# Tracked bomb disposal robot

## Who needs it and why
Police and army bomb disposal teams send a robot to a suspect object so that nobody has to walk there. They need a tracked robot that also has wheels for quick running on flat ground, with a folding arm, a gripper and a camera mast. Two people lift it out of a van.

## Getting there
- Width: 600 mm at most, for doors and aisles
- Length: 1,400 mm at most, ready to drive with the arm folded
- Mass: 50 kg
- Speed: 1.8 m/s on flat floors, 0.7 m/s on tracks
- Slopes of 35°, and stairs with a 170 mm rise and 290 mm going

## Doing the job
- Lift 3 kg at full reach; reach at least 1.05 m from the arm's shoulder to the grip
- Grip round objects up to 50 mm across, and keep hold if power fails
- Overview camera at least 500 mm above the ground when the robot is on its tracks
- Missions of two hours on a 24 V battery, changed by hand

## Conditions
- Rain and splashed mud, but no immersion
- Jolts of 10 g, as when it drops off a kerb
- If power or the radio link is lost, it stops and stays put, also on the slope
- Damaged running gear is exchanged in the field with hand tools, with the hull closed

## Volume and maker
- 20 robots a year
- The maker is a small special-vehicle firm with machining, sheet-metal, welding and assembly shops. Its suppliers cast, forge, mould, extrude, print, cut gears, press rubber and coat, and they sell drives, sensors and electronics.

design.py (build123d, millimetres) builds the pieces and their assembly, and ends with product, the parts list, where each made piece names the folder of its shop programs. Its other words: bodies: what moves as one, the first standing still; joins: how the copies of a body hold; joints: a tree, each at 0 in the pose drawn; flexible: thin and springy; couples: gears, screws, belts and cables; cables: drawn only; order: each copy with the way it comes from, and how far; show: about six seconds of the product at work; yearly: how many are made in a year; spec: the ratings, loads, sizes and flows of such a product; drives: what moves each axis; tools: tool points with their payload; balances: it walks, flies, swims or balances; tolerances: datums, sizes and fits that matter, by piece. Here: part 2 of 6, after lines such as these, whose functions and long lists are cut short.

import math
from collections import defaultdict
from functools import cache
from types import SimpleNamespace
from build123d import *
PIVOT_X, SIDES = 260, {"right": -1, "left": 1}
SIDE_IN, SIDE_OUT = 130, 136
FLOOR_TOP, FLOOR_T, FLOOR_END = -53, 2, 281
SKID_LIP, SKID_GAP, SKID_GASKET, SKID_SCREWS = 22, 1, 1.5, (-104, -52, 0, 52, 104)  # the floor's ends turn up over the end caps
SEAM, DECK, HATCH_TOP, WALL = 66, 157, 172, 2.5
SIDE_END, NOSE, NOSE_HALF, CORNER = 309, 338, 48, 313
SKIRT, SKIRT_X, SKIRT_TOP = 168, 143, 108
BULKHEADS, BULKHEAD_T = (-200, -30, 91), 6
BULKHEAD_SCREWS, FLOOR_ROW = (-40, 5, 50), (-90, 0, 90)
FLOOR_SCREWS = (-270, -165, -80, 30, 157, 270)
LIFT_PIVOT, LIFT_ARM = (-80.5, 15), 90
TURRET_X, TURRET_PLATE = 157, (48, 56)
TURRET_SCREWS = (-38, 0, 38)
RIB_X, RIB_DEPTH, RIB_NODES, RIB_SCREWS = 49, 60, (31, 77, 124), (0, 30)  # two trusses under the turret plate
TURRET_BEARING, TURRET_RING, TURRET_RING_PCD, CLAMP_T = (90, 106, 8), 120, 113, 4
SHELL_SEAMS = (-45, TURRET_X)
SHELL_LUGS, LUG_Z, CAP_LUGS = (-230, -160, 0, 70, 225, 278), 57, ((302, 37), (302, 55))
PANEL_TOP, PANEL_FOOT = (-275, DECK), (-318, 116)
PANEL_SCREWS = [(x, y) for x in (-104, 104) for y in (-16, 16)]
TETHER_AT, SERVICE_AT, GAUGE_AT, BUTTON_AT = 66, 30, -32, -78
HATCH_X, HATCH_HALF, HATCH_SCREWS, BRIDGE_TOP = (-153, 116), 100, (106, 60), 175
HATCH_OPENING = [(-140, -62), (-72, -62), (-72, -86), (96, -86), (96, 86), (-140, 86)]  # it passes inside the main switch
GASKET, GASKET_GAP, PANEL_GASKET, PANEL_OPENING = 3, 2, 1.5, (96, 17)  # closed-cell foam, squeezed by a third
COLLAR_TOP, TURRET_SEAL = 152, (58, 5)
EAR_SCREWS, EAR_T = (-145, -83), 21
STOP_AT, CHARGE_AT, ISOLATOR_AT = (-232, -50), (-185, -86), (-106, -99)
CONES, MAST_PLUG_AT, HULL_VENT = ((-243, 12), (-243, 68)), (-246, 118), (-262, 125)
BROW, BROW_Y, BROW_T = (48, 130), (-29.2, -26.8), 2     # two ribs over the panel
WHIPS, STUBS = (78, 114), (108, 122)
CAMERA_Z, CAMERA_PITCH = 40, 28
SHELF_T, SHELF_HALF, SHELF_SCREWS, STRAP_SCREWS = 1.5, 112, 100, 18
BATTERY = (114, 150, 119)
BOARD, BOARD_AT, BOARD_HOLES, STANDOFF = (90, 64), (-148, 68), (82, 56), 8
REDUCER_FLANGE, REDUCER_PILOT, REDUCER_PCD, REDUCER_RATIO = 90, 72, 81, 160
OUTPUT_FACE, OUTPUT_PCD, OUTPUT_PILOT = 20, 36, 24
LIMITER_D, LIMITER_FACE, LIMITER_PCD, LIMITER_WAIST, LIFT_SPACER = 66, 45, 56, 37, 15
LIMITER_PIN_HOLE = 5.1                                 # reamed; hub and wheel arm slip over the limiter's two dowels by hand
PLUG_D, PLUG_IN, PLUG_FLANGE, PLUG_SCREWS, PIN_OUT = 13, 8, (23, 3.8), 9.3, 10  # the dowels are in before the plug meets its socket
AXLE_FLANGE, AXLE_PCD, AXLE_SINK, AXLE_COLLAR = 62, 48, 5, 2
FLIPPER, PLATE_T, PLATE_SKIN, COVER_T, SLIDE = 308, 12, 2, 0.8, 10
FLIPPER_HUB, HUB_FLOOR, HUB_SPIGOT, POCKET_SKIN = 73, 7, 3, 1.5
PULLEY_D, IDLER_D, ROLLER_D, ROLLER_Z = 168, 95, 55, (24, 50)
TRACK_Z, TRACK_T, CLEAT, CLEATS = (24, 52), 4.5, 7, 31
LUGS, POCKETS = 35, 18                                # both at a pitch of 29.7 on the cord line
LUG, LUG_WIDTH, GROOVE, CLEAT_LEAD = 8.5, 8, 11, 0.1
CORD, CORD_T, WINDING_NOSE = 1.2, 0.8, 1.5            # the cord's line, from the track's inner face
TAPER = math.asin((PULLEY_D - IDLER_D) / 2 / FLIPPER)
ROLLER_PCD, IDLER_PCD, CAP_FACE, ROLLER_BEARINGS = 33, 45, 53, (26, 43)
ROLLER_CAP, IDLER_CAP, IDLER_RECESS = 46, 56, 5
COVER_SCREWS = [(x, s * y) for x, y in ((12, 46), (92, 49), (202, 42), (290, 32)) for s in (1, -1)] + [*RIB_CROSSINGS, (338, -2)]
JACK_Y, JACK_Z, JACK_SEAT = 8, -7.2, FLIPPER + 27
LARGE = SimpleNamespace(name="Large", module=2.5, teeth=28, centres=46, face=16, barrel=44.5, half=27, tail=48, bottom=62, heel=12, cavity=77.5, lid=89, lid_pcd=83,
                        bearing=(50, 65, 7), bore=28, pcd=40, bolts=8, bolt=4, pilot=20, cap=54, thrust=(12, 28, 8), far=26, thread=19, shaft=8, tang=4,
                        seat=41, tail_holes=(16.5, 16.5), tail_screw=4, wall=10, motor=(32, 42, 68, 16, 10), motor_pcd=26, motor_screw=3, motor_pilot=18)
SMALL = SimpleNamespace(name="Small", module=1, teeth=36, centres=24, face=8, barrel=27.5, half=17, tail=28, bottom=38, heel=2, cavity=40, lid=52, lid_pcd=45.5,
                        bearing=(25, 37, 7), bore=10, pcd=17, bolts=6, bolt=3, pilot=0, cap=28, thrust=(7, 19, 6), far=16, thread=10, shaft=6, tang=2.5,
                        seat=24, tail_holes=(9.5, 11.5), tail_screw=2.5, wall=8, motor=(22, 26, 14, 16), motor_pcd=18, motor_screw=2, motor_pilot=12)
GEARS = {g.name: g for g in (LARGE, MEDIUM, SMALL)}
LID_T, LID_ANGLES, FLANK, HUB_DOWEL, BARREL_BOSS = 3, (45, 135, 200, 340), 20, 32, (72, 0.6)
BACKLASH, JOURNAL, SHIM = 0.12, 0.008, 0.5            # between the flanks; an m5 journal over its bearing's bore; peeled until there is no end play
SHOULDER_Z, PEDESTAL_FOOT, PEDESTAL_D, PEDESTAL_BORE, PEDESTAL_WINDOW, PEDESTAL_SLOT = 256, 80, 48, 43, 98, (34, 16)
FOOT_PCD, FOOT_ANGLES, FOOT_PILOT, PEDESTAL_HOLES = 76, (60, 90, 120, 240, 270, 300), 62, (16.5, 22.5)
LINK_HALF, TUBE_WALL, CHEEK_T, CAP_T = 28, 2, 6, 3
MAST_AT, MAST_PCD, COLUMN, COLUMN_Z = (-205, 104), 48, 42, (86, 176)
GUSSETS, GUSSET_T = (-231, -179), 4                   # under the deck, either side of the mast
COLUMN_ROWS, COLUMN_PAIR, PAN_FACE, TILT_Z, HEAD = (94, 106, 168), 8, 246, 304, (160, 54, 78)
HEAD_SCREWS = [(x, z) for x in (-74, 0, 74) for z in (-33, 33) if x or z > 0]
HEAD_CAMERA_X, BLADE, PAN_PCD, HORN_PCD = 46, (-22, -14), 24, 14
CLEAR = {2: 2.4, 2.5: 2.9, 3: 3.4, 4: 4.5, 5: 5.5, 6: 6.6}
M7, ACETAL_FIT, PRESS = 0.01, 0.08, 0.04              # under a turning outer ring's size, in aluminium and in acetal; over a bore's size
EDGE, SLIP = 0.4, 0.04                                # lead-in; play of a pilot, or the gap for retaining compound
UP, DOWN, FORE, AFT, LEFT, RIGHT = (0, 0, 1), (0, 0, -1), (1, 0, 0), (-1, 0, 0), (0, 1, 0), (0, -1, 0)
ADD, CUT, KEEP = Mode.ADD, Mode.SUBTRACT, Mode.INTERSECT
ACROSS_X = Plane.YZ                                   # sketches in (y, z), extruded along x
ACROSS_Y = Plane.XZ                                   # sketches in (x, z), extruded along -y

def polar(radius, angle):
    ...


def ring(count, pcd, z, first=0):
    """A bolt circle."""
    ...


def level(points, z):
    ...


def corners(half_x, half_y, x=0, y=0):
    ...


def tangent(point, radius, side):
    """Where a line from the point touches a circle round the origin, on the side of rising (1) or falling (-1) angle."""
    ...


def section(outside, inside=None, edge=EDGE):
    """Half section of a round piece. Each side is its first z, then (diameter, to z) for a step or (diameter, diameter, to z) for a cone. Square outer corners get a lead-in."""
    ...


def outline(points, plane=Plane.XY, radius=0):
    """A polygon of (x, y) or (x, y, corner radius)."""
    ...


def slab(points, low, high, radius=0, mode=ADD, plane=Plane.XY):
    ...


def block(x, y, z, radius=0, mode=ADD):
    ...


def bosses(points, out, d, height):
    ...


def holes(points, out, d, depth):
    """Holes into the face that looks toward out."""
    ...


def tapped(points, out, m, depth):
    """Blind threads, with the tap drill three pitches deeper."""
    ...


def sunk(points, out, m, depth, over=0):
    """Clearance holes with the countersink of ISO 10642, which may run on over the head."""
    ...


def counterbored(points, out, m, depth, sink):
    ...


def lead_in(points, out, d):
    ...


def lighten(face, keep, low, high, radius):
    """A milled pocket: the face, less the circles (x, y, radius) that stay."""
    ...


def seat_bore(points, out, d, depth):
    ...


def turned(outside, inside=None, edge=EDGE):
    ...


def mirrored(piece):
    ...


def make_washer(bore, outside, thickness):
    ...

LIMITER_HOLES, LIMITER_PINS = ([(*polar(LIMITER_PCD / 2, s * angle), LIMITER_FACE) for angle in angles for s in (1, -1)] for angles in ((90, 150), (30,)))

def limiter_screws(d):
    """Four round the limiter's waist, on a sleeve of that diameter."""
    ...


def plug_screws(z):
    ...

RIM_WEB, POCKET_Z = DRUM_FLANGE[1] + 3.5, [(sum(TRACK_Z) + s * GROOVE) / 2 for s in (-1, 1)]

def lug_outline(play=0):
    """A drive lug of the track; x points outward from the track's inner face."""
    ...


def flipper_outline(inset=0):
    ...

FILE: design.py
@cache
def make_flipper_cover():
    with BuildPart() as part:
        extrude(flipper_outline(), COVER_T)
        holes([(0, 0, 0)], DOWN, FLIPPER_HUB + 2, COVER_T)
        with BuildSketch():  # the key's way to the idler's clamp screw
            with Locations((FLIPPER, 0)):
                SlotCenterToCenter(SLIDE, 6)
        extrude(amount=COVER_T, mode=CUT)
        holes(level(COVER_SCREWS, 0), DOWN, CLEAR[3], COVER_T)
    return part.part


@cache
def make_flipper_hub():
    """A sleeve over the limiter: two dowels drive it, and four screws round it free the whole flipper."""
    mouth, floor, top = LIMITER_WAIST - 7, LIMITER_FACE, LIMITER_FACE + HUB_FLOOR
    with BuildPart() as part:
        revolve(section([mouth, (FLIPPER_HUB, top), (OUTPUT_PILOT - SLIP, top + HUB_SPIGOT)], [mouth, (LIMITER_D, floor), (PLUG_D + 0.2, top + HUB_SPIGOT)]), Axis.Z)
        sunk(plug_screws(floor), DOWN, 2, HUB_FLOOR + HUB_SPIGOT)
        sunk(ring(6, AXLE_PCD, floor + 0.5), DOWN, 5, HUB_FLOOR, over=0.5)
        holes(LIMITER_PINS, DOWN, LIMITER_PIN_HOLE, HUB_FLOOR)
        for point, out in limiter_screws(FLIPPER_HUB):
            sunk([point], out, 5, 5)
    return part.part


@cache
def make_tension_slider():
    """Tapped on both sides of the axle, so that it serves either hand."""
    with BuildPart() as part:
        block((-15, 13), (-13, 13), (0.2 - PLATE_T, -PLATE_SKIN), 4)
        sunk([(0, 0, 0.2 - PLATE_T)], DOWN, 6, PLATE_T)
        tapped([(13, s * JACK_Y, JACK_Z) for s in (1, -1)], FORE, 4, 16)
    return part.part


@cache
def make_stub_axle():
    end = ROLLER_BEARINGS[1] + 6
    with BuildPart() as part:
        revolve(section([0.2 - PLATE_SKIN, (10 - SLIP, 0), (20, 2.5), (13.5, ROLLER_BEARINGS[0]), (10, end)], edge=0.3), Axis.Z)
        tapped([(0, 0, 0.2 - PLATE_SKIN)], DOWN, 6, 12)
        tapped([(0, 0, end)], UP, 5, 11)
    return part.part


def roller(d, waist, cap, pcd, recess=None):
    """The track's lugs run in its groove; the cap lies flush in its face."""
    low, high = ROLLER_Z
    with BuildPart() as part:
        revolve(section([low, (d, POCKET_Z[0]), (waist, POCKET_Z[1]), (d, CAP_FACE)],
                        [low, (22 - ACETAL_FIT, ROLLER_BEARINGS[0] + 6), (19, ROLLER_BEARINGS[1]), (22 - ACETAL_FIT, high), (cap + 0.4, CAP_FACE)]), Axis.Z)
        if recess:
            revolve(section([low, (d - 10, low + recess)], [low, (34, low + recess)], 0), Axis.Z, mode=CUT)
        tapped(ring(6, pcd, high), UP, 3, 8)
    return part.part


def roller_cap(d, pcd):
    low = ROLLER_Z[1]
    with BuildPart() as part:
        revolve(section([low - 1, (22 - ACETAL_FIT - SLIP, low), (d, CAP_FACE), (21, 19, CAP_FACE + 1)], [low - 1, (18, CAP_FACE - 1), (0, CAP_FACE + 1)]), Axis.Z)
        holes(ring(6, pcd, CAP_FACE), UP, CLEAR[3], CAP_FACE - low)
    return part.part


@cache
def make_road_roller():
    return roller(ROLLER_D, ROLLER_D - 2 * LUG - 1, ROLLER_CAP, ROLLER_PCD)


@cache
def make_idler():
    return roller(IDLER_D, 58, IDLER_CAP, IDLER_PCD, IDLER_RECESS)


@cache
def make_roller_cap():
    return roller_cap(ROLLER_CAP, ROLLER_PCD)


@cache
def make_idler_cap():
    return roller_cap(IDLER_CAP, IDLER_PCD)


def on_track(share):
    """The place on the track's inner face, x outward, at that share of its cord line from the back of the pulley."""
    big, small, cord = PULLEY_D / 2, IDLER_D / 2, CORD
    run, wrap = FLIPPER * math.cos(TAPER), math.pi / 2 + TAPER
    half = (big + cord) * wrap + run + (small + cord) * (math.pi - wrap)
    side, s = (1, 2 * half * share) if share <= 0.5 else (-1, 2 * half * (1 - share))
    if s < (big + cord) * wrap:
        angle, x, radius, along = math.pi - s / (big + cord), 0, big, 0
    elif s < (big + cord) * wrap + run:
        angle, x, radius, along = math.pi - wrap, 0, big, s - (big + cord) * wrap
    else:
        angle, x, radius, along = (half - s) / (small + cord), FLIPPER, small, 0
    cos, sin = math.cos(angle), math.sin(angle)
    return Location((x + radius * cos + along * sin, side * (radius * sin - along * cos)), side * math.degrees(angle))


def track_loop(grow):
    big, small, cos, sin = PULLEY_D / 2 + grow, IDLER_D / 2 + grow, math.sin(TAPER), math.cos(TAPER)
    with BuildSketch() as sketch:
        with BuildLine():
            ThreePointArc((big * cos, big * sin), (-big, 0), (big * cos, -big * sin))
            Line((big * cos, -big * sin), (FLIPPER + small * cos, -small * sin))
            ThreePointArc((FLIPPER + small * cos, -small * sin), (FLIPPER + small, 0), (FLIPPER + small * cos, small * sin))
            Line((FLIPPER + small * cos, small * sin), (big * cos, big * sin))
        make_face()
    return sketch.sketch


@cache
def make_track_cord():
    """One layer of aramid cord, wound under tension on the mould's core; it takes the pull, and keeps the lugs at the pulley's pitch."""
    low, high = TRACK_Z
    with BuildPart() as part:
        with BuildSketch(Plane.XY.offset(low + 1)):
            add(track_loop(CORD + CORD_T / 2))
            add(track_loop(CORD - CORD_T / 2), mode=CUT)
        extrude(amount=high - low - 2)
    return part.part


@cache
def make_track():
    """Cleats outside, a row of drive lugs inside. The noses that carry the cord in the mould leave a groove either side of each lug."""
    low, high = TRACK_Z
    top, lug = TRACK_T + CLEAT, lug_outline()
    with BuildPart() as part:
        with BuildSketch(Plane.XY.offset(low)):
            add(track_loop(TRACK_T))
            add(track_loop(0), mode=CUT)
            with Locations(*[on_track((k + CLEAT_LEAD) / CLEATS) for k in range(CLEATS)]):
                Polygon((2, -8.5), (top, -7), (top, 7), (2, 8.5), align=None)
            with Locations(*[on_track((k + 0.5) / LUGS / 2) for k in range(2 * LUGS)]):
                Rectangle(2 * CORD, WINDING_NOSE, mode=CUT)
        extrude(amount=high - low)
        with BuildSketch(Plane.XY.offset((low + high - LUG_WIDTH) / 2)):
            with Locations(*[on_track(k / LUGS) for k in range(LUGS)]):
                add(lug)
        extrude(amount=LUG_WIDTH)
        add(make_track_cord(), mode=CUT)
    return part.part

# ================================================================ hull
SIDE_EDGE = [(FLOOR_END, FLOOR_TOP), (SIDE_END, -16), (SIDE_END, SEAM)]
SIDE_EDGE += [(-x, z) for x, z in SIDE_EDGE[::-1]]
SKID_SLOPE = (Vector(SIDE_EDGE[1][0], 0, SIDE_EDGE[1][1]) - Vector(FLOOR_END, 0, FLOOR_TOP)).normalized()
SKID = Plane((FLOOR_END, 0, FLOOR_TOP), x_dir=LEFT, z_dir=(SKID_SLOPE.Z, 0, -SKID_SLOPE.X))  # on the side plates' sloping edges, y up the slope
SKID_HOLES = [(x, SKID_LIP / 2 + 1) for x in SKID_SCREWS]
SIDE_DRIVES = [(-PIVOT_X, 0), LIFT_PIVOT, (PIVOT_X, 0)]
SIDE_M3 = [(x, z) for x in BULKHEADS for z in BULKHEAD_SCREWS] + [(TURRET_X + s * RIB_X, z) for s in (1, -1) for z in RIB_SCREWS]
SIDE_M4 = [(TURRET_X + x, sum(TURRET_PLATE) / 2) for x in TURRET_SCREWS]
SIDE_LUGS = [(x, LUG_Z) for x in SHELL_LUGS] + [(s * x, z) for s in (1, -1) for x, z in CAP_LUGS]
FLOOR_HOLES = [(x, s * (SIDE_IN + SIDE_OUT) / 2) for x in FLOOR_SCREWS for s in (1, -1)] + [(x, y) for x in BULKHEADS for y in FLOOR_ROW]
SHELF_HOLES = [(x, s * SHELF_SCREWS) for x in BULKHEADS[:2] for s in (1, -1)]
STRAP_HOLES = [(x, s * STRAP_SCREWS) for x in BULKHEADS[1:] for s in (1, -1)]
BOARD_POSTS = corners(BOARD_HOLES[0] / 2, BOARD_HOLES[1] / 2, *BOARD_AT)
# Bought electronics: size, then (x, y, turn) of each copy
UNITS = {"Hub driver": (100, 58, 22), "Computer": (100, 58, 34), "Contactor": (44, 36, 44), "Fuse block": (138, 54, 28), "Radio": (64, 44, 18),
         "Balance controller": (44, 40, 14), "Safety relay": (90, 40, 20)}
SOCKETS = {"Hub driver": 7, "Computer": 8, "Contactor": 3, "Radio": 8, "Balance controller": 3, "Safety relay": 10}
# The fuse block's two rows: where each lies across it, its pitch, and its terminals. The three feeds are M6 studs for lugs 12 wide, between barriers; the rest are keyed sockets.
FUSE_ROWS = ((18, 23, ("front hubs", "logic", "right hubs", "minus", "left hubs", "plus")),
             (-21, 15, ("arm", "front swings", "turret", "lifts", "rear swings", "enable", "brakes", "mast", "board")))
FUSE_TERMINALS = {name: (pitch * (k - (len(names) - 1) / 2), y) for y, pitch, names in FUSE_ROWS for k, name in enumerate(names)}
FUSE_STUDS, FUSE_BASE = ("logic", "plus", "minus"), 14
FLOOR_UNITS = [("Hub driver", -163, 62, 90), ("Hub driver", -163, -62, 90), ("Hub driver", TURRET_X, -92, 180), ("Computer", TURRET_X, 92, 0), ("Safety relay", -240, 0, 90)]
SHELF_UNITS = [("Contactor", -172, -20, 0), ("Fuse block", -119, -38, 90), ("Radio", -68, 68, 90), ("Balance controller", -66, -4, 0)]
SHOULDER_OUT = Vector(0, DECK - SKIRT_TOP, SKIRT - SIDE_OUT).normalized()     # square to the left shoulder facet
PANEL = Plane(((PANEL_TOP[0] + PANEL_FOOT[0]) / 2, 0, (PANEL_TOP[1] + PANEL_FOOT[1]) / 2), x_dir=LEFT, z_dir=(PANEL_FOOT[1] - PANEL_TOP[1], 0, PANEL_TOP[0] - PANEL_FOOT[0]))
STUDS = [(WHIPS[0], s * WHIPS[1]) for s in (1, -1)] + [(STUBS[0], s * STUBS[1]) for s in (1, -1)] + [MAST_PLUG_AT]
PAD = 7                                                                        # the wall under a fitting
TUB = [(a * x, b * y) for a, b, way in ((1, 1, 1), (-1, 1, -1), (-1, -1, 1), (1, -1, -1)) for x, y in ((NOSE, NOSE_HALF), (CORNER, SIDE_OUT))[::way]]
RIB_HOLES = [(a * RIB_X, b * y) for a in (1, -1) for b in (1, -1) for y in RIB_NODES]


def unit_holes(name, x=0, y=0, turn=0):
    length, width, _ = UNITS[name]
    return [tuple((Pos(x, y) * Rot(0, 0, turn) * Pos(point)).position)[:2] for point in corners(length / 2 - 5, width / 2 - 5)[::1 if length >= 100 else 2]]


def socket_pitch(name):
    return UNITS[name][0] // SOCKETS[name]


def around(centre, count, pcd, z, first=0):
    return [(centre[0] + x, centre[1] + y, z) for x, y, _ in ring(count, pcd, z, first)]


def ear_screws(side, rise):
    out = Vector(0, side * SHOULDER_OUT.Y, SHOULDER_OUT.Z)
    on_facet = Vector(0, side * SIDE_OUT, DECK) + Vector(0, side * SHOULDER_OUT.Z, -SHOULDER_OUT.Y) * 12
    return [on_facet + Vector(x, 0, 0) + out * rise for x in EAR_SCREWS], out


def band(points, inner, outer, radius=0, plane=Plane.XY):
    """The strip between two offsets of an outline."""
    with BuildSketch(plane) as sketch:
        for by, mode in ((outer, ADD), (inner, CUT)):
            edge = outline(points, radius=radius).face().outer_wire()
            add(Face(edge.offset_2d(by, Kind.INTERSECTION) if by else edge), mode=mode)
    return sketch.sketch


@cache
def make_right_side_plate():
    """Drawn lying on its inner face."""
    t = SIDE_OUT - SIDE_IN
    with BuildPart() as part:
        slab(SIDE_EDGE, 0, t)
        for x, z in SIDE_DRIVES:
            seat_bore([(x, z, 0)], DOWN, REDUCER_PILOT, t)
            holes(around((x, z), 6, REDUCER_PCD, 0), DOWN, 4, t)
        for bay in ((-194, -129), (-24, 85), (114, 200)):
            block(bay, (-43, 46), (0, t - 1.5), 9, CUT)
        sunk(level(SIDE_M3, t), UP, 3, t)
        sunk(level(SIDE_M4, t), UP, 4, t)
        holes(level(SIDE_LUGS, t), UP, 3.8, t)
        tapped([(x, FLOOR_TOP, t / 2) for x in FLOOR_SCREWS], RIGHT, 3, 7)
    return part.part


@cache
def make_left_side_plate():
    return mirrored(make_right_side_plate())


@cache
def make_bulkhead():
    """x across the hull, y up."""
    t = BULKHEAD_T / 2
    with BuildPart() as part:
        block((-SIDE_IN, SIDE_IN), (FLOOR_TOP, SEAM), (-t, t))
        for s in (1, -1):
            slab([(s * x, y) for x, y in ((5, FLOOR_TOP + 11), (SIDE_IN - 11, FLOOR_TOP + 11), (SIDE_IN - 11, SEAM - 11), (5, SEAM - 11))], -t, t, 12, CUT)
            tapped([(s * SIDE_IN, y, 0) for y in BULKHEAD_SCREWS], (s, 0, 0), 3, 7)
        tapped([(x, FLOOR_TOP, 0) for x in FLOOR_ROW], RIGHT, 3, 7)
        tapped([(s * x, SEAM, 0) for x in (STRAP_SCREWS, SHELF_SCREWS) for s in (1, -1)], LEFT, 3, 7.5)
    return part.part


@cache
def make_turret_plate():
    t = TURRET_PLATE[1] - TURRET_PLATE[0]
    with BuildPart() as part:
        with BuildSketch() as shape:
            Rectangle(2 * RIB_X + 10, 2 * SIDE_IN)
            Circle(TURRET_RING / 2 + 1)
            fillet([corner for corner in shape.vertices() if 1 < abs(corner.Y) < TURRET_RING / 2], 12)
        extrude(amount=t)
        seat_bore([(0, 0, 0)], DOWN, REDUCER_PILOT, t)
        holes(ring(6, REDUCER_PCD, 0), DOWN, 4, t)
        holes(ring(8, TURRET_RING_PCD, 0, 22.5), DOWN, 3, t)
        sunk(level(RIB_HOLES, t), UP, 3, t)
        for s in (1, -1):
            slab([(x, s * y) for x, y in corners(42, 26.5, 0, 88.5)], 0, t, 10, CUT)  # cable ways
            tapped([(x, s * SIDE_IN, t / 2) for x in TURRET_SCREWS], (0, s, 0), 4, 11.5)
    return part.part


@cache
def make_turret_rib():
    """A truss that takes the arm's moment to the side plates; x across the hull, y up from the turret plate's underside."""
    t, top = BULKHEAD_T / 2, [-x for x in RIB_NODES[::-1]] + list(RIB_NODES)
    with BuildPart() as part:
        block((-SIDE_IN, SIDE_IN), (-RIB_DEPTH, 0), (-t, t))
        with BuildSketch(Plane.XY.offset(-t)) as bays:
            add(outline(corners(SIDE_IN - 10, RIB_DEPTH / 2 - 5, 0, -RIB_DEPTH / 2)))
            for a, b in zip(top, top[1:]):
                for x in (a, b):
                    SlotArc(Edge.make_line((x, -5), ((a + b) / 2, 2 - RIB_DEPTH)), 4, mode=CUT)
            with Locations(*[(x, -6) for x in top]):
                Circle(5.5, mode=CUT)
            add([face for face in bays.faces() if face.area > 400], mode=Mode.REPLACE)
            offset(amount=-4.5)
            offset(amount=4.5)
        extrude(amount=2 * t, mode=CUT)
        tapped([(x, 0, 0) for x in top], LEFT, 3, 8.8)
        for s in (1, -1):
            tapped([(s * SIDE_IN, z - TURRET_PLATE[0], 0) for z in RIB_SCREWS], (s, 0, 0), 3, 7)
    return part.part


@cache
def make_floor():
    """Each end is folded up as a skid, which stiffens it and laps over the end cap."""
    skid, half = Plane(Pos(0, 0, FLOOR_T - FLOOR_TOP) * SKID.location), SIDE_OUT + 2
    inner, outer = (skid.from_local_coords((0, SKID_LIP, SKID_GAP + t)) for t in (0, FLOOR_T))
    knee = lambda tip, z: tip.X - (tip.Z - z) * SKID_SLOPE.X / SKID_SLOPE.Z
    end = [(knee(outer, 0), 0, 2 * FLOOR_T), (outer.X, outer.Z), (inner.X, inner.Z), (knee(inner, FLOOR_T), FLOOR_T, FLOOR_T)]
    with BuildPart() as part:
        slab(end + [(-x, *rest) for x, *rest in end[::-1]], -half, half, plane=ACROSS_Y)
        holes(level(FLOOR_HOLES + [p for unit in FLOOR_UNITS for p in unit_holes(*unit)], 0), DOWN, CLEAR[3], FLOOR_T)
        for lip in (skid, Plane(Rot(0, 0, 180) * skid.location)):
            holes([lip.from_local_coords(p) for p in level(SKID_HOLES, SKID_GAP + FLOOR_T)], lip.z_dir, CLEAR[3], FLOOR_T)
    return part.part


@cache
def make_skid_gasket():
    with BuildPart() as part:
        block((-SIDE_OUT, SIDE_OUT), (2.5, SKID_LIP - 0.5), (0, SKID_GASKET))
        holes(level(SKID_HOLES, 0), DOWN, CLEAR[3], SKID_GASKET)
    return part.part


@cache
def make_shelf():
    """Its notch is wider than the battery, which lifts out past it."""
    back, front, notch = BULKHEADS[0] - 6, BULKHEADS[1] + 5, BATTERY[1] / 2 + 2
    with BuildPart() as part:
        slab([(back, -SHELF_HALF), (front, -SHELF_HALF), (front, -notch), (front - 14, -notch), (front - 14, notch), (front, notch), (front, SHELF_HALF), (back, SHELF_HALF)], 0, SHELF_T, 3)
        holes(level(SHELF_HOLES + [p for unit in SHELF_UNITS for p in unit_holes(*unit)], 0), DOWN, CLEAR[3], SHELF_T)
        holes(level(BOARD_POSTS, 0), DOWN, 4.2, SHELF_T)
        block((-196, -148), (-104, -48), (0, SHELF_T), 8, CUT)  # cable ways
        block((-90, -48), (-90, -32), (0, SHELF_T), 8, CUT)
        block((-192, -148), (4, 30), (0, SHELF_T), 8, CUT)
        block((-134, -104), (-94, 18), (0, SHELF_T), 8, CUT)  # under the fuse block and the power board
        block((-180, -116), (46, 90), (0, SHELF_T), 8, CUT)
    return part.part


STRAP_T, STRAP_BAND, STRAP_DROP = 2, (6, 56), 20


@cache
def make_battery_strap():
    half = BATTERY[1] / 2 + 0.3
    with BuildPart() as part:
        slab([(-half, -STRAP_DROP), (-half, 0, STRAP_T), (half, 0, STRAP_T), (half, -STRAP_DROP), (half + STRAP_T, -STRAP_DROP), (half + STRAP_T, STRAP_T, 2 * STRAP_T),
              (-half - STRAP_T, STRAP_T, 2 * STRAP_T), (-half - STRAP_T, -STRAP_DROP)], *STRAP_BAND, plane=ACROSS_X)
        block((BULKHEADS[1] - 6, BULKHEADS[2] + 5), (-25, 25), (0, STRAP_T), 3)
        holes(level(STRAP_HOLES, 0), DOWN, CLEAR[3], STRAP_T)
    return part.part


@cache
def make_power_board():
    with BuildPart() as part:
        block((-BOARD[0] / 2, BOARD[0] / 2), (-BOARD[1] / 2, BOARD[1] / 2), (0, 1.6))
        holes(level(corners(BOARD_HOLES[0] / 2, BOARD_HOLES[1] / 2), 0), DOWN, 3.2, 1.6)
    return part.part


@cache
def make_unit(name):
    """A cased electronic unit: base with tapped holes, ribbed lid, a row of keyed sockets."""
    length, width, height = UNITS[name]
    with BuildPart() as part:
        block((-length / 2, length / 2), (-width / 2, width / 2), (0, height - 5), 3)
        with Locations((0, 7, height - 3)):
            with GridLocations(6, 0, int(length / 6) - 1, 1):
                Box(2, width - 18, 4)
        with Locations((0, 7 - width / 2, height - 2.5)):
            with GridLocations(socket_pitch(name), 0, SOCKETS[name], 1):
                Box(socket_pitch(name) - 2, 9, 5)
        holes(level(unit_holes(name), 0), DOWN, 3, 7.5)
    return part.part


@cache
def make_fuse_block():
    """The fuses lie under a lid between the two rows of terminals."""
    (length, width, height), ((heavy, pitch, _), (_, small, _)) = UNITS["Fuse block"], FUSE_ROWS
    with BuildPart() as part:
        block((-length / 2, length / 2), (-width / 2, width / 2), (0, FUSE_BASE), 3)
        block((3 - length / 2, length / 2 - 3), (-13, 8), (FUSE_BASE, height), 2)
        for name, (x, y) in FUSE_TERMINALS.items():
            if name in FUSE_STUDS:
                bosses([(x, y, FUSE_BASE)], UP, 13, 3)
                bosses([(x, y, FUSE_BASE)], UP, 6, height - FUSE_BASE)
            else:
                slab(corners(*((pitch / 2 - 2.5, 7) if y == heavy else (small / 2 - 1, 5)), x, y), FUSE_BASE, height, 1)
        with Locations((0, heavy - 0.5, FUSE_BASE)):
            with GridLocations(pitch, 0, 5, 1):
                Box(1.5, 19, height - FUSE_BASE + 4, align=(Align.CENTER, Align.CENTER, Align.MIN))
        holes(level(unit_holes("Fuse block"), 0), DOWN, 3, 7.5)
    return part.part

@cache
def make_battery():
    length, width, height = BATTERY
    with BuildPart() as part:
        Box(length, width, height, align=(Align.CENTER, Align.CENTER, Align.MIN))
        fillet(part.edges().filter_by(Axis.X), 4)
        block((-52, -32), (-57, -29), (height, height + 12), 2)  # power socket
        block((-50, -34), (-70, -60), (height, height + 10), 2)  # charging socket, on a fuse of its own
        for s in (1, -1):  # two loops of webbing to lift it by
            loop = [(s * y, height + z, *r) for y, z, *r in ((30, 0), (30, 32, 12), (70, 32, 12), (70, 0), (68.5, 0), (68.5, 30.5, 10.5), (31.5, 30.5, 10.5), (31.5, 0))]
            slab(loop, -s * 42 - 10, -s * 42 + 10, plane=ACROSS_X)
    return part.part


def skin(inset):
    """The faceted upper hull, or with an inset the room in it."""
    plan = [(NOSE, NOSE_HALF), (CORNER, SIDE_OUT), (280, SIDE_OUT), (SKIRT_X, SKIRT)]
    plan += [(-x, y) for x, y in plan[::-1]]
    plan += [(x, -y) for x, y in plan[::-1]]
    side = [(-NOSE, SEAM), (NOSE, SEAM), (NOSE, SEAM + 4), (122, DECK), PANEL_TOP, PANEL_FOOT, (-NOSE, 109)]
    if inset:
        side[1:3] = [(NOSE + 10, SEAM)]
    shrunk = lambda face: Face(face.face().outer_wire().offset_2d(-inset, Kind.INTERSECTION)) if inset else face
    with BuildPart() as part:
        extrude(shrunk(outline(plan, Plane.XY.offset(SEAM))), DECK - SEAM, dir=UP)
        extrude(shrunk(outline(side, ACROSS_Y)), SKIRT, both=True, mode=KEEP)
        for s in (1, -1):
            split(bisect_by=Plane((0, s * SIDE_OUT, DECK), z_dir=(0, s * SHOULDER_OUT.Y, SHOULDER_OUT.Z)).offset(-inset), keep=Keep.BOTTOM)
            slab([(x, s * y) for x, y in corners(SKIRT_X - 4 + inset, 20, 0, SIDE_OUT + 24 - inset)], SEAM, SKIRT_TOP - 5 + inset, mode=CUT)  # wheel well
    return part.part


def wedge(side):
    """The pointed blister over each rear flipper."""
    tail, nose, peak, foot, root = [(x, side * y, z) for x, y, z in ((-296, 134.5, 106), (-186, 156.5, 108), (-266, 170, 92), (-258, 139.5, 68), (-250, 140.5, 100))]
    facets = [(tail, nose, peak), (nose, foot, peak), (foot, tail, peak), (nose, tail, root), (foot, nose, root), (tail, foot, root)]
    solid = Solid(Shell([Face(Wire.make_polygon(facet)) for facet in facets]))
    return solid.fix()


@cache
def upper_hull():
    with BuildPart() as part:
        add([skin(0), wedge(1), wedge(-1)])
        with BuildPart(mode=CUT):
            add(skin(WALL))
            for x in SHELL_SEAMS:  # a rib each side of a seam widens its gasket's seat
                with BuildPart(mode=CUT):
                    block((x - 4, x + 4), (-SKIRT, SKIRT), (SEAM, DECK))
                    add(skin(WALL + 4), mode=CUT)
        extrude(band(TUB, -7, 0, plane=Plane.XY.offset(SEAM)), GASKET_GAP + 2, dir=UP)
        block((-305, 305), (3 - SIDE_IN, SIDE_IN - 3), (SEAM, SEAM + WALL + 4), mode=CUT)
        for s in (1, -1):
            for x in SHELL_LUGS:
                slab([(a, s * b) for a, b in corners(7, 5.9, x, SIDE_IN - 6.1)], LUG_Z - 7, SEAM + WALL)
            holes([(x, s * SIDE_IN, LUG_Z) for x in SHELL_LUGS], (0, s, 0), 2.7, 12)
            bosses([p - ear_screws(s, 0)[1] * 13 for p in ear_screws(s, 0)[0]], ear_screws(s, 0)[1], 11, 11)
            holes(*ear_screws(s, 0), 5, 6)
            holes(*ear_screws(s, 0), CLEAR[4], 11)
        hatch = [(HATCH_SCREWS[0], s * HATCH_SCREWS[1]) for s in (1, -1)]
        bosses(level(hatch, DECK - 12), UP, 11, 10)
        holes(level(hatch, DECK), UP, 5, 6)
        holes(level(hatch, DECK), UP, CLEAR[4], 10)
        slab(HATCH_OPENING, DECK - WALL - 4, DECK, 8, CUT)
        extrude(band(HATCH_OPENING, 0, 1.5, 8, Plane.XY.offset(DECK)), 4, dir=UP)  # coaming
        bosses([(*ISOLATOR_AT, DECK - WALL)], UP, 54, BRIDGE_TOP - DECK + WALL)  # the main switch stands through the hatch, so the hatch carries no cable
        holes([(*ISOLATOR_AT, DECK - WALL)], DOWN, 48, BRIDGE_TOP - DECK + WALL - PAD - 2)
        holes([(*ISOLATOR_AT, BRIDGE_TOP)], UP, 31, PAD + 2)
        holes(around(ISOLATOR_AT, 3, 48, BRIDGE_TOP, 205), UP, 1.7, PAD + 1)
        for centre, d, bore, pcd in [(STOP_AT, 54, 31, 48), (CHARGE_AT, 54, 31, 48), *[(cone, 44, 11, 37) for cone in CONES]]:
            bosses([(*centre, DECK - PAD)], UP, d, PAD - 2)
            holes([(*centre, DECK)], UP, bore, PAD)
            holes(around(centre, 3, pcd, DECK, 205), UP, 1.7, PAD)
        with BuildPart():  # the mast's pad, and two gussets that lead its load down to the side plate
            block((GUSSETS[0], GUSSETS[1]), (MAST_AT[1] - 32, SIDE_OUT), (DECK - PAD, DECK - 2))
            for x in GUSSETS:
                slab([(MAST_AT[1] - 32, DECK - 2), (MAST_AT[1] - 32, DECK - PAD), (SIDE_IN - 3, SEAM + 1), (SKIRT, SEAM + 1), (SKIRT, DECK - 2)], x - GUSSET_T / 2, x + GUSSET_T / 2, plane=ACROSS_X)
            add(skin(1), mode=KEEP)
        holes(around(MAST_AT, 4, MAST_PCD, DECK, 45), UP, CLEAR[4], PAD)
        holes(level(STUDS, DECK), UP, 10.4, WALL)
        bosses([PANEL.from_local_coords((x, y, -PAD - 2)) for x, y in PANEL_SCREWS], PANEL.z_dir, 8, PAD)
        holes([PANEL.from_local_coords(p) for p in PANEL_SCREWS], PANEL.z_dir, 2.2, PAD + 2)
        slab(corners(*PANEL_OPENING), -WALL - 1, 0, 4, CUT, PANEL)
        extrude(band(corners(*PANEL_OPENING), -1, 4.7, 4, PANEL), -1, dir=PANEL.z_dir, mode=CUT)  # its gasket's rebate
        extrude(band(corners(113, 25), 0, 1.4, 6, PANEL), -0.8, dir=PANEL.z_dir, mode=CUT)  # groove round the panel
        for s in (1, -1):
            slab([(s * x, y) for x, y in zip((*BROW, *BROW[::-1]), (BROW_Y[0],) * 2 + (BROW_Y[1],) * 2)], -1, BROW_T, 1, plane=PANEL)
        holes([(*HULL_VENT, DECK)], UP, 4, WALL)
        bosses([(TURRET_X, 0, COLLAR_TOP - 24)], UP, TURRET_SEAL[0] + 6, 24)  # collar round the pedestal
        holes([(TURRET_X, 0, DECK + 5)], UP, PEDESTAL_D + 2, 40)
        holes([(TURRET_X, 0, DECK)], UP, TURRET_SEAL[0], DECK - COLLAR_TOP + TURRET_SEAL[1])
        extrude(band(TUB, -5.8, -1.2, plane=Plane.XY.offset(SEAM)), GASKET_GAP, dir=UP, mode=CUT)  # the deck gasket's groove
    return part.part


def shell(back, front):
    with BuildPart() as part:
        add(upper_hull())
        block((back, front), (-2 * SKIRT, 2 * SKIRT), (0, 2 * DECK), mode=KEEP)
    return part.part


@cache
def make_rear_shell():
    return shell(-NOSE, SHELL_SEAMS[0] - GASKET_GAP / 2)


@cache
def make_middle_shell():
    return shell(SHELL_SEAMS[0] + GASKET_GAP / 2, SHELL_SEAMS[1] - GASKET_GAP / 2)


@cache
def make_nose_shell():
    return shell(SHELL_SEAMS[1] + GASKET_GAP / 2, NOSE)


# ---------------------------------------------------------------- gaskets, drawn at their free thickness
@cache
def make_deck_gasket():
    with BuildPart() as part:
        extrude(band(TUB, -5.6, -1.4), GASKET, dir=UP)
    return part.part


@cache
def make_seam_gasket(seam):
    """One side of the shells' section at a seam."""
    plane = ACROSS_X.offset(SHELL_SEAMS[seam])
    wall = upper_hull() & outline([(0, SEAM + GASKET), (SKIRT + 1, SEAM + GASKET), (SKIRT + 1, DECK), (0, DECK)], plane)
    with BuildPart() as part:
        extrude(plane.to_local_coords(wall.faces().sort_by(SortBy.AREA)[-1]), GASKET, dir=UP)
    return part.part


@cache
def make_hatch_gasket():
    with BuildPart() as part:
        extrude(band(HATCH_OPENING, 1.6, 5, 8), GASKET, dir=UP)
    return part.part


@cache
def make_panel_gasket():
    with BuildPart() as part:
        extrude(band(corners(*PANEL_OPENING), 0, 4.5, 4), PANEL_GASKET, dir=UP)
    return part.part


@cache
def make_turret_seal():
    d, height = TURRET_SEAL
    return turned([0, (d - SLIP, height)], [0, (PEDESTAL_D + 4, 2), (PEDESTAL_D + 4, PEDESTAL_D - 0.4, height - 1), (PEDESTAL_D - 0.4, height)], 0)


@cache
def make_hatch():
    """A shallow lid over the battery, with a bridge across its back that reaches over both shoulders."""
    (back, front), half = HATCH_X, HATCH_HALF
    bridge = [(SIDE_OUT, DECK), (152.3, 132), (167, 148), (149.3, BRIDGE_TOP)]
    posts = [(HATCH_SCREWS[0], s * HATCH_SCREWS[1]) for s in (1, -1)]
    with BuildPart() as part:
        slab([(-half, DECK), (half, DECK), (half - 14, HATCH_TOP), (14 - half, HATCH_TOP)], back, front, plane=ACROSS_X)
        slab([(front - 6, HATCH_TOP), (front, HATCH_TOP), (front, DECK + 3)], -half, half, mode=CUT, plane=ACROSS_Y)
        slab(bridge + [(-y, z) for y, z in bridge[::-1]], back, back + 78, plane=ACROSS_X)
        with BuildPart(mode=CUT):
            slab([(4 - half, DECK), (half - 4, DECK), (half - 15.6, HATCH_TOP - 2.5), (15.6 - half, HATCH_TOP - 2.5)], back + WALL, front - 8, plane=ACROSS_X)
            block((back + WALL, back + 75), (-130, 130), (DECK, BRIDGE_TOP - 2.5))
            extrude(band(HATCH_OPENING, 2, 5, 8, Plane.XY.offset(DECK + GASKET_GAP)), BRIDGE_TOP - DECK, dir=UP, mode=CUT)  # the land that presses the gasket
            holes(level(posts, HATCH_TOP), UP, 9.6, HATCH_TOP - DECK)
            for s in (1, -1):  # each ear is hollow between its screws
                slab([(s * y, z) for y, z in ((129, DECK), (150.4, 133.6), (163.8, 148.3), (147.9, BRIDGE_TOP - 2.5), (129, BRIDGE_TOP - 2.5))], EAR_SCREWS[0] + 6, EAR_SCREWS[1] - 6, plane=ACROSS_X)
        holes(level(posts, HATCH_TOP), UP, CLEAR[4], HATCH_TOP - DECK)
        holes([(*ISOLATOR_AT, BRIDGE_TOP)], UP, 55, BRIDGE_TOP - DECK)
        for s in (1, -1):
            holes(*ear_screws(s, EAR_T + 0.2), CLEAR[4], EAR_T + 1)
    return part.part


@cache
def make_end_cap():
    """Closes the tub at the nose and, turned round, at the tail."""
    bottom, start = FLOOR_TOP - FLOOR_T, FLOOR_END + 0.3
    with BuildPart() as part:
        slab([(start, -SIDE_OUT), (CORNER, -SIDE_OUT), (NOSE, -NOSE_HALF), (NOSE, NOSE_HALF), (CORNER, SIDE_OUT), (start, SIDE_OUT)], bottom, SEAM)
        slab([(start, bottom), (283.6, bottom), (NOSE, 17), (NOSE, SEAM), (start, SEAM)], -SIDE_OUT, SIDE_OUT, mode=KEEP, plane=ACROSS_Y)
        with BuildPart(mode=CUT):
            slab([(start - 5, -SIDE_IN), (CORNER - 1.5, -SIDE_IN), (NOSE - WALL, 0.4 - NOSE_HALF), (NOSE - WALL, NOSE_HALF - 0.4), (CORNER - 1.5, SIDE_IN), (start - 5, SIDE_IN)], FLOOR_TOP, SEAM)
            slab([(start - 5, FLOOR_TOP), (start, FLOOR_TOP), (NOSE - WALL, 18), (NOSE - WALL, SEAM), (start - 5, SEAM)], -SIDE_IN, SIDE_IN, mode=KEEP, plane=ACROSS_Y)
            extrude(band(TUB, -7, 0, plane=Plane.XY.offset(SEAM - WALL)), WALL, dir=UP, mode=CUT)  # the deck gasket's seat
        for s in (1, -1):
            slab([(x, s * y) for x, y in ((296, SIDE_IN - 12), (CORNER + 3, SIDE_IN - 12), (CORNER, SIDE_IN - 0.2), (296, SIDE_IN - 0.2))], 30, 62)
            slab([(x + 0.3, z) for x, z in SIDE_EDGE], *sorted((s * (SIDE_IN - 0.2), s * SIDE_OUT)), mode=CUT, plane=ACROSS_Y)
            block((start, SIDE_END - 3), sorted((s * (SIDE_IN - 2), s * SIDE_IN)), (SEAM - WALL, SEAM), mode=CUT)
            holes([(x, s * SIDE_IN, z) for x, z in CAP_LUGS], (0, s, 0), 2.7, 12)
        slab(corners(SIDE_IN - 0.2, SKID_LIP / 2 + 2.5, 0, SKID_LIP / 2 + 3), -3, 1, plane=SKID)  # the sill under the floor's skid
        slab(corners(SIDE_OUT + 1, SKID_LIP, 0, 0.3), 0, 5, mode=CUT, plane=SKID)
        bosses([SKID.from_local_coords(p) for p in level(SKID_HOLES, 0)], -SKID.z_dir, 8, 9)
        holes([SKID.from_local_coords(p) for p in level(SKID_HOLES, 0)], SKID.z_dir, 2.2, 7.5)
        slab(corners(19, 19, 0, CAMERA_Z), NOSE - PAD, NOSE - 2, 3, plane=ACROSS_X)
        holes([(NOSE, 0, CAMERA_Z)], FORE, 24.5, PAD)
        holes([(NOSE, y, z) for y, z in corners(CAMERA_PITCH / 2, CAMERA_PITCH / 2, 0, CAMERA_Z)], FORE, 2.2, PAD)
    return part.part


@cache
def make_switch_panel():
    with BuildPart() as part:
        slab(corners(111, 23), 0, 1.5, 4)
        holes(level(PANEL_SCREWS, 0), DOWN, 3.2, 1.5)
        holes([(TETHER_AT, 0, 0), (SERVICE_AT, 0, 0)], DOWN, 20.4, 1.5)
        holes([(GAUGE_AT, 0, 0), (BUTTON_AT, 0, 0)], DOWN, 10.4, 1.5)
    return part.part


# ---------------------------------------------------------------- bought fittings; z = 0 is the face that they stand on
@cache
def make_deck_cap(lever):
    with BuildPart() as part:
        revolve(section([-32, (30, 0), (54, 2.5), (41, 22), (43, 26)], [-32, (0, 24.5), (34, 26)]), Axis.Z)
        holes(ring(3, 48, 2.5, 205), UP, 2.4, 2.5)
        holes([(*polar(20.5, 210), 14)], (*polar(1, 210), 0), 2.5, 1.5)  # the socket of its grub screw
        if lever:
            slab([(-13, 24.5), (4, 24.5), (4, 30), (8, 40), (3, 41), (-13, 30)], -3, 3, plane=ACROSS_Y)
    return part.part


@cache
def make_cone_antenna():
    with BuildPart() as part:
        revolve(section([-16, (10, 0), (42, 2.5), (32, 12, 22), (12, 27)]), Axis.Z)
        holes(ring(3, 37, 2.5, 205), UP, 2.4, 2.5)
    return part.part


@cache
def make_whip_antenna():
    return turned([-12, (10, 0), (14, 5), (11, 26), (9, 42), (10, 8, 205), (8, 5, 209)])


@cache
def make_stub_antenna():
    return turned([-12, (10, 0), (21, 4), (19, 53)])


@cache
def make_mast_plug():
    return turned([-12, (10, 0), (16, 3), (11, 20), (13, 30), (10, 38), (8, 5, 48)])


@cache
def make_tether_socket():
    with BuildPart() as part:
        revolve(section([-20, (20, 0), (28, 16)]), Axis.Z)
        slab(corners(17, 17), 0, 3, 3)
        slab(corners(16, 16), 16, 24, 5)  # sprung dust flap and its hinge
        block((-9, 9), (14, 22), (3, 22), 2)
    return part.part


@cache
def make_charge_gauge():
    with BuildPart() as part:
        revolve(section([-12, (10, 0)]), Axis.Z)
        slab(corners(28, 6), 0, 4, 2)
    return part.part


@cache
def make_start_button():
    return turned([-18, (10, 0), (19, 4), (14, 10), (14, 10, 12)])


@cache
def make_drive_camera():
    with BuildPart() as part:
        revolve(section([-26, (24, 3), (22, 9)], [-26, (0, 7), (16, 9)]), Axis.Z)
        slab(corners(18, 18), 0, 3, 4)
        holes(level(corners(CAMERA_PITCH / 2, CAMERA_PITCH / 2), 3), UP, 3.2, 3)
    return part.part


# ================================================================ mast
COLUMN_SIDES = {LEFT: [(x, COLUMN / 2, z) for x, z in ((-COLUMN_PAIR, COLUMN_ROWS[0]), (COLUMN_PAIR, COLUMN_ROWS[0]), (0, COLUMN_ROWS[1]), (0, COLUMN_ROWS[2]))],
                AFT: [(-COLUMN / 2, 0, z) for z in COLUMN_ROWS[:2]], FORE: [(COLUMN / 2, 0, z) for z in COLUMN_ROWS[:2]]}
COLUMN_SIDES[RIGHT] = [(x, -y, z) for x, y, z in COLUMN_SIDES[LEFT]]
HEAD_VENT = (-HEAD[0] / 2, 0, 30)
TILT_SCREWS = [(x, y, HEAD[2] / 2) for x, y in corners(11, 9, 5)]
HEAD_CAMERA_SCREWS = [(HEAD_CAMERA_X + s * 12, HEAD[1] / 2, 0) for s in (1, -1)]
HORN_SCREWS = [(BLADE[0], y, z) for y, z, _ in ring(4, HORN_PCD, 0, 45)]


@cache
def make_mast_foot():
    """Four flats on its spigot take the column."""
    low, top, flat = COLUMN_Z[0], COLUMN_Z[0] + 27, COLUMN / 2 - 3.1
    with BuildPart() as part:
        revolve(section([0, (58, 6), (40, 14), (48, 19), (42, 30), (48, 35), (38, low), (COLUMN, top)], [0, (34, low - 4), (25, top)]), Axis.Z)
        with BuildSketch(Plane.XY.offset(low)):
            Circle(COLUMN)
            Rectangle(2 * flat, 2 * flat, mode=CUT)
        extrude(amount=top - low, mode=CUT)
        holes(ring(4, MAST_PCD, 0, 45), DOWN, 4, 6)
        for out, points in COLUMN_SIDES.items():
            holes([point for point in points if point[2] < top], out, 4, 14)
    return part.part


@cache
def make_mast_column():
    with BuildPart() as part:
        slab(corners(COLUMN / 2, COLUMN / 2), *COLUMN_Z, 3)
        slab(corners(COLUMN / 2 - 3, COLUMN / 2 - 3), *COLUMN_Z, mode=CUT)
        for out, points in COLUMN_SIDES.items():
            holes(points, out, CLEAR[4], 3)
    return part.part


@cache
def make_mast_lamp():
    with BuildPart() as part:
        slab(corners(13, 13, 0, 100), COLUMN / 2, COLUMN / 2 + 22, 3, plane=ACROSS_X)
        slab(corners(12, 10, 0, 78), COLUMN / 2 + 10, COLUMN / 2 + 34, 3, plane=ACROSS_X)
        holes([(COLUMN / 2 + 22, 0, z) for z in COLUMN_ROWS[:2]], FORE, CLEAR[4], 22)
    return part.part


@cache
def make_pan_servo():
    top = COLUMN_Z[1]
    with BuildPart() as part:
        slab(corners(17.9, 17.9), top - 16, top, 2)
        slab(corners(19, 19), top, top + 28, 4)
        revolve(section([top + 28, (37, top + 34), (41, top + 40), (37, top + 47), (41, top + 54), (38, PAN_FACE - 2)]), Axis.Z)
        revolve(section([top - 16, (8, PAN_FACE - 20), (34, PAN_FACE - 14), (32.2, PAN_FACE - 2)], edge=0), Axis.Z, mode=CUT)
        for s in (1, -1):
            holes([(0, s * 17.9, COLUMN_ROWS[2])], (0, s, 0), 4, 8)
    return part.part


@cache
def make_pan_servo_output():
    with BuildPart() as part:
        revolve(section([PAN_FACE - 19.9, (33.8, PAN_FACE - 14.1), (32, PAN_FACE)], [PAN_FACE - 19.9, (8, PAN_FACE)], 0), Axis.Z)
        holes(ring(4, PAN_PCD, PAN_FACE, 45), UP, 3, 8)
    return part.part


@cache
def make_mast_neck():
    """Its origin is on the tilt axis. The blade stands back so that the head can look down"""
    foot = PAN_FACE - TILT_Z
    with BuildPart() as part:
        with BuildSketch(ACROSS_X.offset(BLADE[0])):
            Circle(12)
            add(outline([tangent((2, foot + 6), 12, -1), (2, foot + 6, 3.5), (-20, foot + 6), (-20, foot), (20, foot), (20, foot + 6), tangent((20, foot + 6), 12, 1)]))
        extrude(amount=BLADE[1] - BLADE[0])
        block((BLADE[0], -BLADE[0]), (-20, 20), (foot, foot + 6))
        holes(ring(4, PAN_PCD, foot + 6, 45), UP, CLEAR[3], 6)
        holes([(0, 0, foot + 6)], UP, 8, 6)
        holes(HORN_SCREWS, AFT, CLEAR[2.5], 8)
    return part.part


@cache
def make_tilt_servo():
    with BuildPart() as part:
        slab(corners(14, 25.25, 0, 11.25), BLADE[1] + 2, 22, 3, plane=ACROSS_X)
        holes([(BLADE[1] + 2, 0, 0)], AFT, 20.2, 5)
        holes([(BLADE[1] + 7, 0, 0)], AFT, 22.2, 4)
        holes([(x, y, z - 2.5) for x, y, z in TILT_SCREWS], UP, 2.5, 7)
    return part.part


@cache
def make_tilt_servo_horn():
    with BuildPart() as part:
        bosses([(BLADE[1], 0, 0)], FORE, 20, 8)
        bosses([(BLADE[1] + 7.1, 0, 0)], FORE, 22, 3.8)
        holes([(BLADE[1], y, z) for _, y, z in HORN_SCREWS], AFT, 2.5, 6)
    return part.part


@cache
def make_head_box():
    x, y, z = (size / 2 for size in HEAD)
    with BuildPart() as part:
        slab(corners(x, z), -y, y - 2, 2, plane=ACROSS_Y)
        slab(corners(x - 2.5, z - 2.5), 2.5 - y, y - 2, mode=CUT, plane=ACROSS_Y)
        for a, b in HEAD_SCREWS:
            slab(corners(4.5, 4.5, a, b), y - 12, y - 2, plane=ACROSS_Y)
        holes([(a, 2 - y, b) for a, b in HEAD_SCREWS], RIGHT, 1.7, 9)
        block((BLADE[0] - 1.5, 5), (-y, y), (-z, 22), mode=CUT)  # the neck's slot
        holes(TILT_SCREWS, UP, CLEAR[2.5], 2.5)
        holes(HEAD_CAMERA_SCREWS, LEFT, CLEAR[3], 2.5)
        holes([HEAD_VENT], AFT, 4, 2.5)
        extrude(band(corners(x, z), -0.6, 1, 2, ACROSS_Y.offset(y - 16)), 1.2, dir=RIGHT, mode=CUT)  # seam round the box
    return part.part


@cache
def make_vent():
    """Bonded in: a printed hole is too rough for a press fit."""
    return turned([-4, (4 - 2 * SLIP, 0), (7, 1), (7, 5, 2)], edge=0)


@cache
def make_head_face():
    """Drawn lying on its back."""
    with BuildPart() as part:
        slab(corners(HEAD[0] / 2, HEAD[2] / 2), 0, 2, 2)
        holes(level(HEAD_SCREWS, 2), UP, 2.4, 2)
        holes([(HEAD_CAMERA_X, 6, 2)], UP, 42.6, 2)
    return part.part


@cache
def make_head_camera():
    back = HEAD[1] / 2 - 2.5
    with BuildPart() as part:
        slab(corners(21, 22, HEAD_CAMERA_X, 6), -back, 14, 4, plane=ACROSS_Y)
        bosses([(HEAD_CAMERA_X, -14, 6)], RIGHT, 42, 16)
        holes([(HEAD_CAMERA_X, -30, 6)], RIGHT, 37, 1.5)  # lens ring and glass
        holes([(HEAD_CAMERA_X, -30, 6)], RIGHT, 30, 4)
        holes([(x, back, z) for x, _, z in HEAD_CAMERA_SCREWS], LEFT, 3, 7)
    return part.part


# ================================================================ worm gearboxes
def wheel_d(g):
    return g.teeth * g.module


def worm_d(g):
    return 2 * g.centres - wheel_d(g)


def worm_lead(g):
    return math.pi * g.module


def motor_end(g, sizes=None):
    """How far the gearmotor reaches from the joint's axis."""
    return g.tail + g.wall + sum((sizes or g.motor)[1:])


def thread_half(g, radius):
    """Half the thickness of the worm's thread, along its axis."""
    return worm_lead(g) / 4 - (radius - worm_d(g) / 2) * math.tan(math.radians(FLANK))


def wheel_flank(g, z, radius, side):
    """How many degrees from the middle of a gap the worm's thread sweeps, at that radius in the wheel's plane z."""
    swing, angles = math.acos(min(wheel_root(g, z) / radius, 1)), []
    for k in range(-40, 41):
        turn = swing * k / 40
        out = g.centres - radius * math.cos(turn)
        along = side * (thread_half(g, math.hypot(out, z)) + BACKLASH / 2) + worm_lead(g) * math.atan2(z, out) / math.tau
        angles.append(side * (turn - (radius * math.sin(turn) - along) / (wheel_d(g) / 2)))
    return side * math.degrees(max(angles))


def wheel_root(g, z):
    return g.centres - math.sqrt((worm_d(g) / 2 + 1.2 * g.module) ** 2 - z ** 2)


def hub_dowels(g, z):
    """Between the screws, through cheek and hub into the wheel; they are as thick as the screws."""
    return ring(2, g.pcd, z, 180 / g.bolts)


def tail_holes(g, x, pattern=None):
    return [(x, y, z) for y, z in corners(*(pattern or g.tail_holes), -g.seat)]


def motor_holes(g, x):
    return [(x, y - g.centres, z) for y, z, _ in ring(4, g.motor_pcd, 0)]


def lid_holes(g, z):
    return [(*polar(g.lid_pcd / 2, angle), z) for angle in LID_ANGLES]


def motor_seat(g, pattern=None):
    """The face that bolts to a gearbox's tail: it centres on the worm's bearing and carries the gearmotor."""
    seat_bore([(g.tail, -g.centres, 0)], AFT, g.thrust[1], 2 + SHIM)
    holes([(g.tail, -g.centres, 0)], AFT, g.motor_pilot, g.wall)
    counterbored(motor_holes(g, g.tail), AFT, g.motor_screw, g.wall, 3 + g.motor_screw)
    holes(tail_holes(g, g.tail, pattern), AFT, CLEAR[g.tail_screw], g.wall)


def motor_seat_cut(g, pattern=None):
    """What motor_seat takes away, for a piece that isn't drawn in the gearbox's frame."""
    with BuildPart() as blank:
        block((g.tail, g.tail + g.wall), (-g.centres - 30, 30 - g.centres), (-30, 30))
        solid = blank.part
        motor_seat(g, pattern)
    return solid.cut(blank.part)


@cache
def make_worm_housing(size):
    g = GEARS[size]
    with BuildPart() as part:
        with BuildSketch(Plane.XY.offset(-g.half)):
            Circle(g.barrel)
            add(outline([(-g.barrel, 0), (-g.barrel, -g.bottom, g.heel), (g.tail, -g.bottom), (g.tail, 0), tangent((g.tail, 0), g.barrel, 1)]))
        extrude(amount=2 * g.half)
        holes([(0, 0, -g.half)], DOWN, g.lid + 0.4, LID_T)
        if g is not SMALL:  # the lid is as wide as the barrel
            block((-g.tail, g.tail), (-0.4 * g.barrel, g.barrel), (-g.half, LID_T - g.half), mode=CUT)
        if g is LARGE:
            bosses([(0, 0, g.half)], UP, *BARREL_BOSS)
            below = [(3 - g.barrel, -15), (3 - g.barrel, 3 - g.bottom, g.heel - 3), (g.tail - 12, 3 - g.bottom), (g.tail - 12, -15)]
            lighten(outline(below), [(0, 0, g.lid / 2 + 2.5)], -g.half, -g.thrust[1] / 2 - 2, 4.5)  # on the far side
        seat_bore([(0, 0, LID_T - g.half)], DOWN, g.cavity, 2 * g.half - 9 - LID_T)
        seat_bore([(0, 0, g.half - 9)], DOWN, g.bearing[1], g.bearing[2])
        holes([(0, 0, g.half - 2)], DOWN, g.bearing[1] - 4, 0.5)
        holes([(0, 0, g.half - 2)], DOWN, g.bearing[0] + 1.5, 3)  # its lip shields the bearing
        tapped(lid_holes(g, LID_T - g.half), DOWN, 2.5, 6)
        depth = g.tail + g.far + g.thrust[2]
        seat_bore([(g.tail, -g.centres, 0)], FORE, g.thrust[1], depth)
        holes([(g.tail, -g.centres, 0)], FORE, g.thrust[1] - 5, depth + 1)
        tapped(tail_holes(g, g.tail), FORE, g.tail_screw, 7.5)
        if g is LARGE:
            tapped(tail_holes(g, g.tail, PEDESTAL_HOLES), FORE, g.tail_screw, 7.5)
        if g is SMALL:
            tapped(tail_holes(g, -g.barrel), AFT, g.tail_screw, 7)
    return part.part


@cache
def make_worm_lid(size):
    g = GEARS[size]
    with BuildPart() as part:
        revolve(section([-g.half, (g.lid, LID_T - g.half), (g.cavity - SLIP, 9 - g.half)], [-g.half, (g.bearing[0] + 1.5, 2 - SHIM - g.half), (g.bearing[1], 9 - g.half)], 0.3), Axis.Z)
        sunk(lid_holes(g, -g.half), DOWN, 2.5, LID_T)
    return part.part


@cache
def make_wheel_hub(size):
    g = GEARS[size]
    low, end = g.face / 2, g.half + 1
    outside = [low - 3, (g.bore - SLIP, low), (g.bearing[0] + 3, g.half - 9), (g.bearing[0] + JOURNAL, end)] + [(g.pilot - SLIP, end + 3)] * bool(g.pilot)
    with BuildPart() as part:
        revolve(section(outside, [low - 3, (g.bore - 4, end - 9), (0, end + 3)] if g.pilot else None), Axis.Z)
        holes(ring(g.bolts, g.pcd, end), UP, CLEAR[g.bolt], end - low)
        if g.pilot:
            holes([(0, 0, end + 3)], UP, g.bolt + 1, 12)
        holes(hub_dowels(g, end), UP, g.bolt, end - low)
    return part.part


@cache
def make_worm_wheel(size):
    """Throated: its rim wraps the worm, and each gap is what the thread sweeps, so the flanks touch along lines. A tooth stands on +x."""
    g = GEARS[size]
    outer, half = wheel_d(g) / 2 + 1.3 * g.module, g.face / 2
    sections = []
    for z in [(half + 0.2) * k / 3 for k in range(-3, 4)]:
        radii = [wheel_root(g, z) + (outer + 0.3 - wheel_root(g, z)) * (k / 6) ** 1.5 for k in range(7)]
        rising, falling = ([(*polar(radius, wheel_flank(g, z, radius, side)), z) for radius in radii] for side in (-1, 1))
        sections.append(Wire([Edge.make_spline(rising), Edge.make_line(rising[-1], falling[-1]), Edge.make_spline(falling[::-1]), Edge.make_line(falling[0], rising[0])]))
    gap = Solid.make_loft(sections)
    with BuildPart() as part:
        with BuildSketch(Plane.XZ):
            Polygon((g.bore / 2, -half), (outer, -half), (outer, half), (g.bore / 2, half), align=None)
            with Locations((g.centres, 0)):
                Circle(worm_d(g) / 2 - g.module, mode=CUT)
        revolve(axis=Axis.Z)
        add([gap.rotate(Axis.Z, (k + 0.5) * 360 / g.teeth) for k in range(g.teeth)], mode=CUT)
        for s in (1, -1):
            lead_in([(0, 0, s * half)], (0, 0, s), g.bore)
        holes(ring(g.bolts, g.pcd, half), UP, g.bolt if g.pilot else CLEAR[g.bolt], g.face)
        holes(hub_dowels(g, half), UP, g.bolt, g.face)
    return part.part


@cache
def make_worm(size):
    """One right-hand start, a crest on +x in the middle; a slot in its end takes the gearmotor's tang. That end is a press fit in its bearing, the far end a slip fit."""
    g = GEARS[size]
    lead, root, tip = worm_lead(g), worm_d(g) / 2 - 1.2 * g.module, worm_d(g) / 2 + g.module
    journal, width, shank, end = g.thrust[0] + JOURNAL, g.thrust[2], 2 * root - 0.4, g.tail + 2
    crest = g.thread - 2 * g.module  # the thread's ends are coned, so they leave no feather edge
    groove = Face(Wire.make_polygon([(r, 0, s * (lead / 2 - thread_half(g, r))) for r, s in ((root, -1), (tip + 0.3, -1), (tip + 0.3, 1), (root, 1))]))
    turn = Solid.sweep(groove, Wire([Edge.make_helix(lead, lead, root)]), is_frenet=True)
    count = math.ceil(g.thread / lead) + 1
    with BuildPart() as part:
        revolve(section([0.5 - g.far - width, (g.thrust[0] - SLIP, -g.far), (shank, -g.thread), (shank, 2 * tip, -crest), (2 * tip, crest), (2 * tip, shank, g.thread),
                         (shank, end - width), (journal, end)], edge=0.3), Axis.Z)
        for k in range(-count, count):
            add(turn.moved(Pos(0, 0, (k + 0.5) * lead)), mode=CUT)
        block((-g.thrust[0], g.thrust[0]), (-g.tang / 2, g.tang / 2), (g.tail - 4.5, g.tail + 2), mode=CUT)
    return part.part


@cache
def make_shim(d):
    """It bears on a bearing's outer ring only."""
    return make_washer(d - 4, d - 0.1, SHIM)


@cache
def make_gearmotor(size, sizes=None):
    """Planetary head, brushless motor and what it has of brake and encoder, one behind the other."""
    g = GEARS[size]
    d, *lengths = sizes or g.motor
    cases = [(d - step, sum(lengths[:k + 1])) for k, step in enumerate((0, 0.6, 2, 1)[:len(lengths)])]
    with BuildPart() as part:
        revolve(section([-2, (g.motor_pilot - SLIP, 0), *cases], [-2, (g.shaft + 0.1, 6), (g.shaft + 2.1, 9), (0, sum(lengths))]), Axis.Z)
        holes(ring(4, g.motor_pcd, 0), DOWN, g.motor_screw, 6.5)
    return part.part


@cache
def make_gearmotor_shaft(size):
    g = GEARS[size]
    d, end = g.shaft, 2.5 - g.wall
    with BuildPart() as part:
        revolve(section([end - 6, (d, 6.1), (d + 2, 8.9)], edge=0), Axis.Z)
        for s in (1, -1):
            slab(corners(d, d / 2, 0, s * (d + g.tang - SLIP) / 2), end - 6, end, mode=CUT)
    return part.part


@cache
def make_joint_cap(size):
    g = GEARS[size]
    with BuildPart() as part:
        revolve(section(([-2.5, (g.pilot - SLIP, 0)] if g.pilot else [0]) + [(g.cap, CAP_T - 1), (g.cap, g.cap - 2, CAP_T)]), Axis.Z)
        if g.pilot:
            holes(ring(g.bolts, g.pcd, CAP_T), UP, CLEAR[g.bolt], CAP_T)
            holes([(0, 0, CAP_T)], UP, CLEAR[g.bolt + 1], CAP_T + 2.5)
        else:
            sunk(ring(g.bolts, g.pcd, CAP_T), UP, g.bolt, CAP_T)
    return part.part


# ================================================================ pedestal and links
PEDESTAL_TOP = SHOULDER_Z - LARGE.tail - PEDESTAL_FOOT
PEDESTAL_GEARBOX = Location(Plane((LARGE.seat, 0, SHOULDER_Z - PEDESTAL_FOOT), x_dir=DOWN, z_dir=RIGHT))
FOOT_HOLES = [polar(FOOT_PCD / 2, angle) for angle in FOOT_ANGLES]
TURRET_TOP = PEDESTAL_FOOT - TURRET_PLATE[0]
TURRET_SEAT = TURRET_TOP - TURRET_BEARING[2]
# Where the arm's trunk, the video cable and the shoulder motor's lead pass the pedestal's wall, and their slant
WINDOW_CABLES = {d: Vector((PEDESTAL_D + PEDESTAL_BORE) / 4, y, PEDESTAL_WINDOW + z) for d, y, z in ((6.5, -2.5, 0), (3, 4.2, -5), (3.5, 4, 6))}
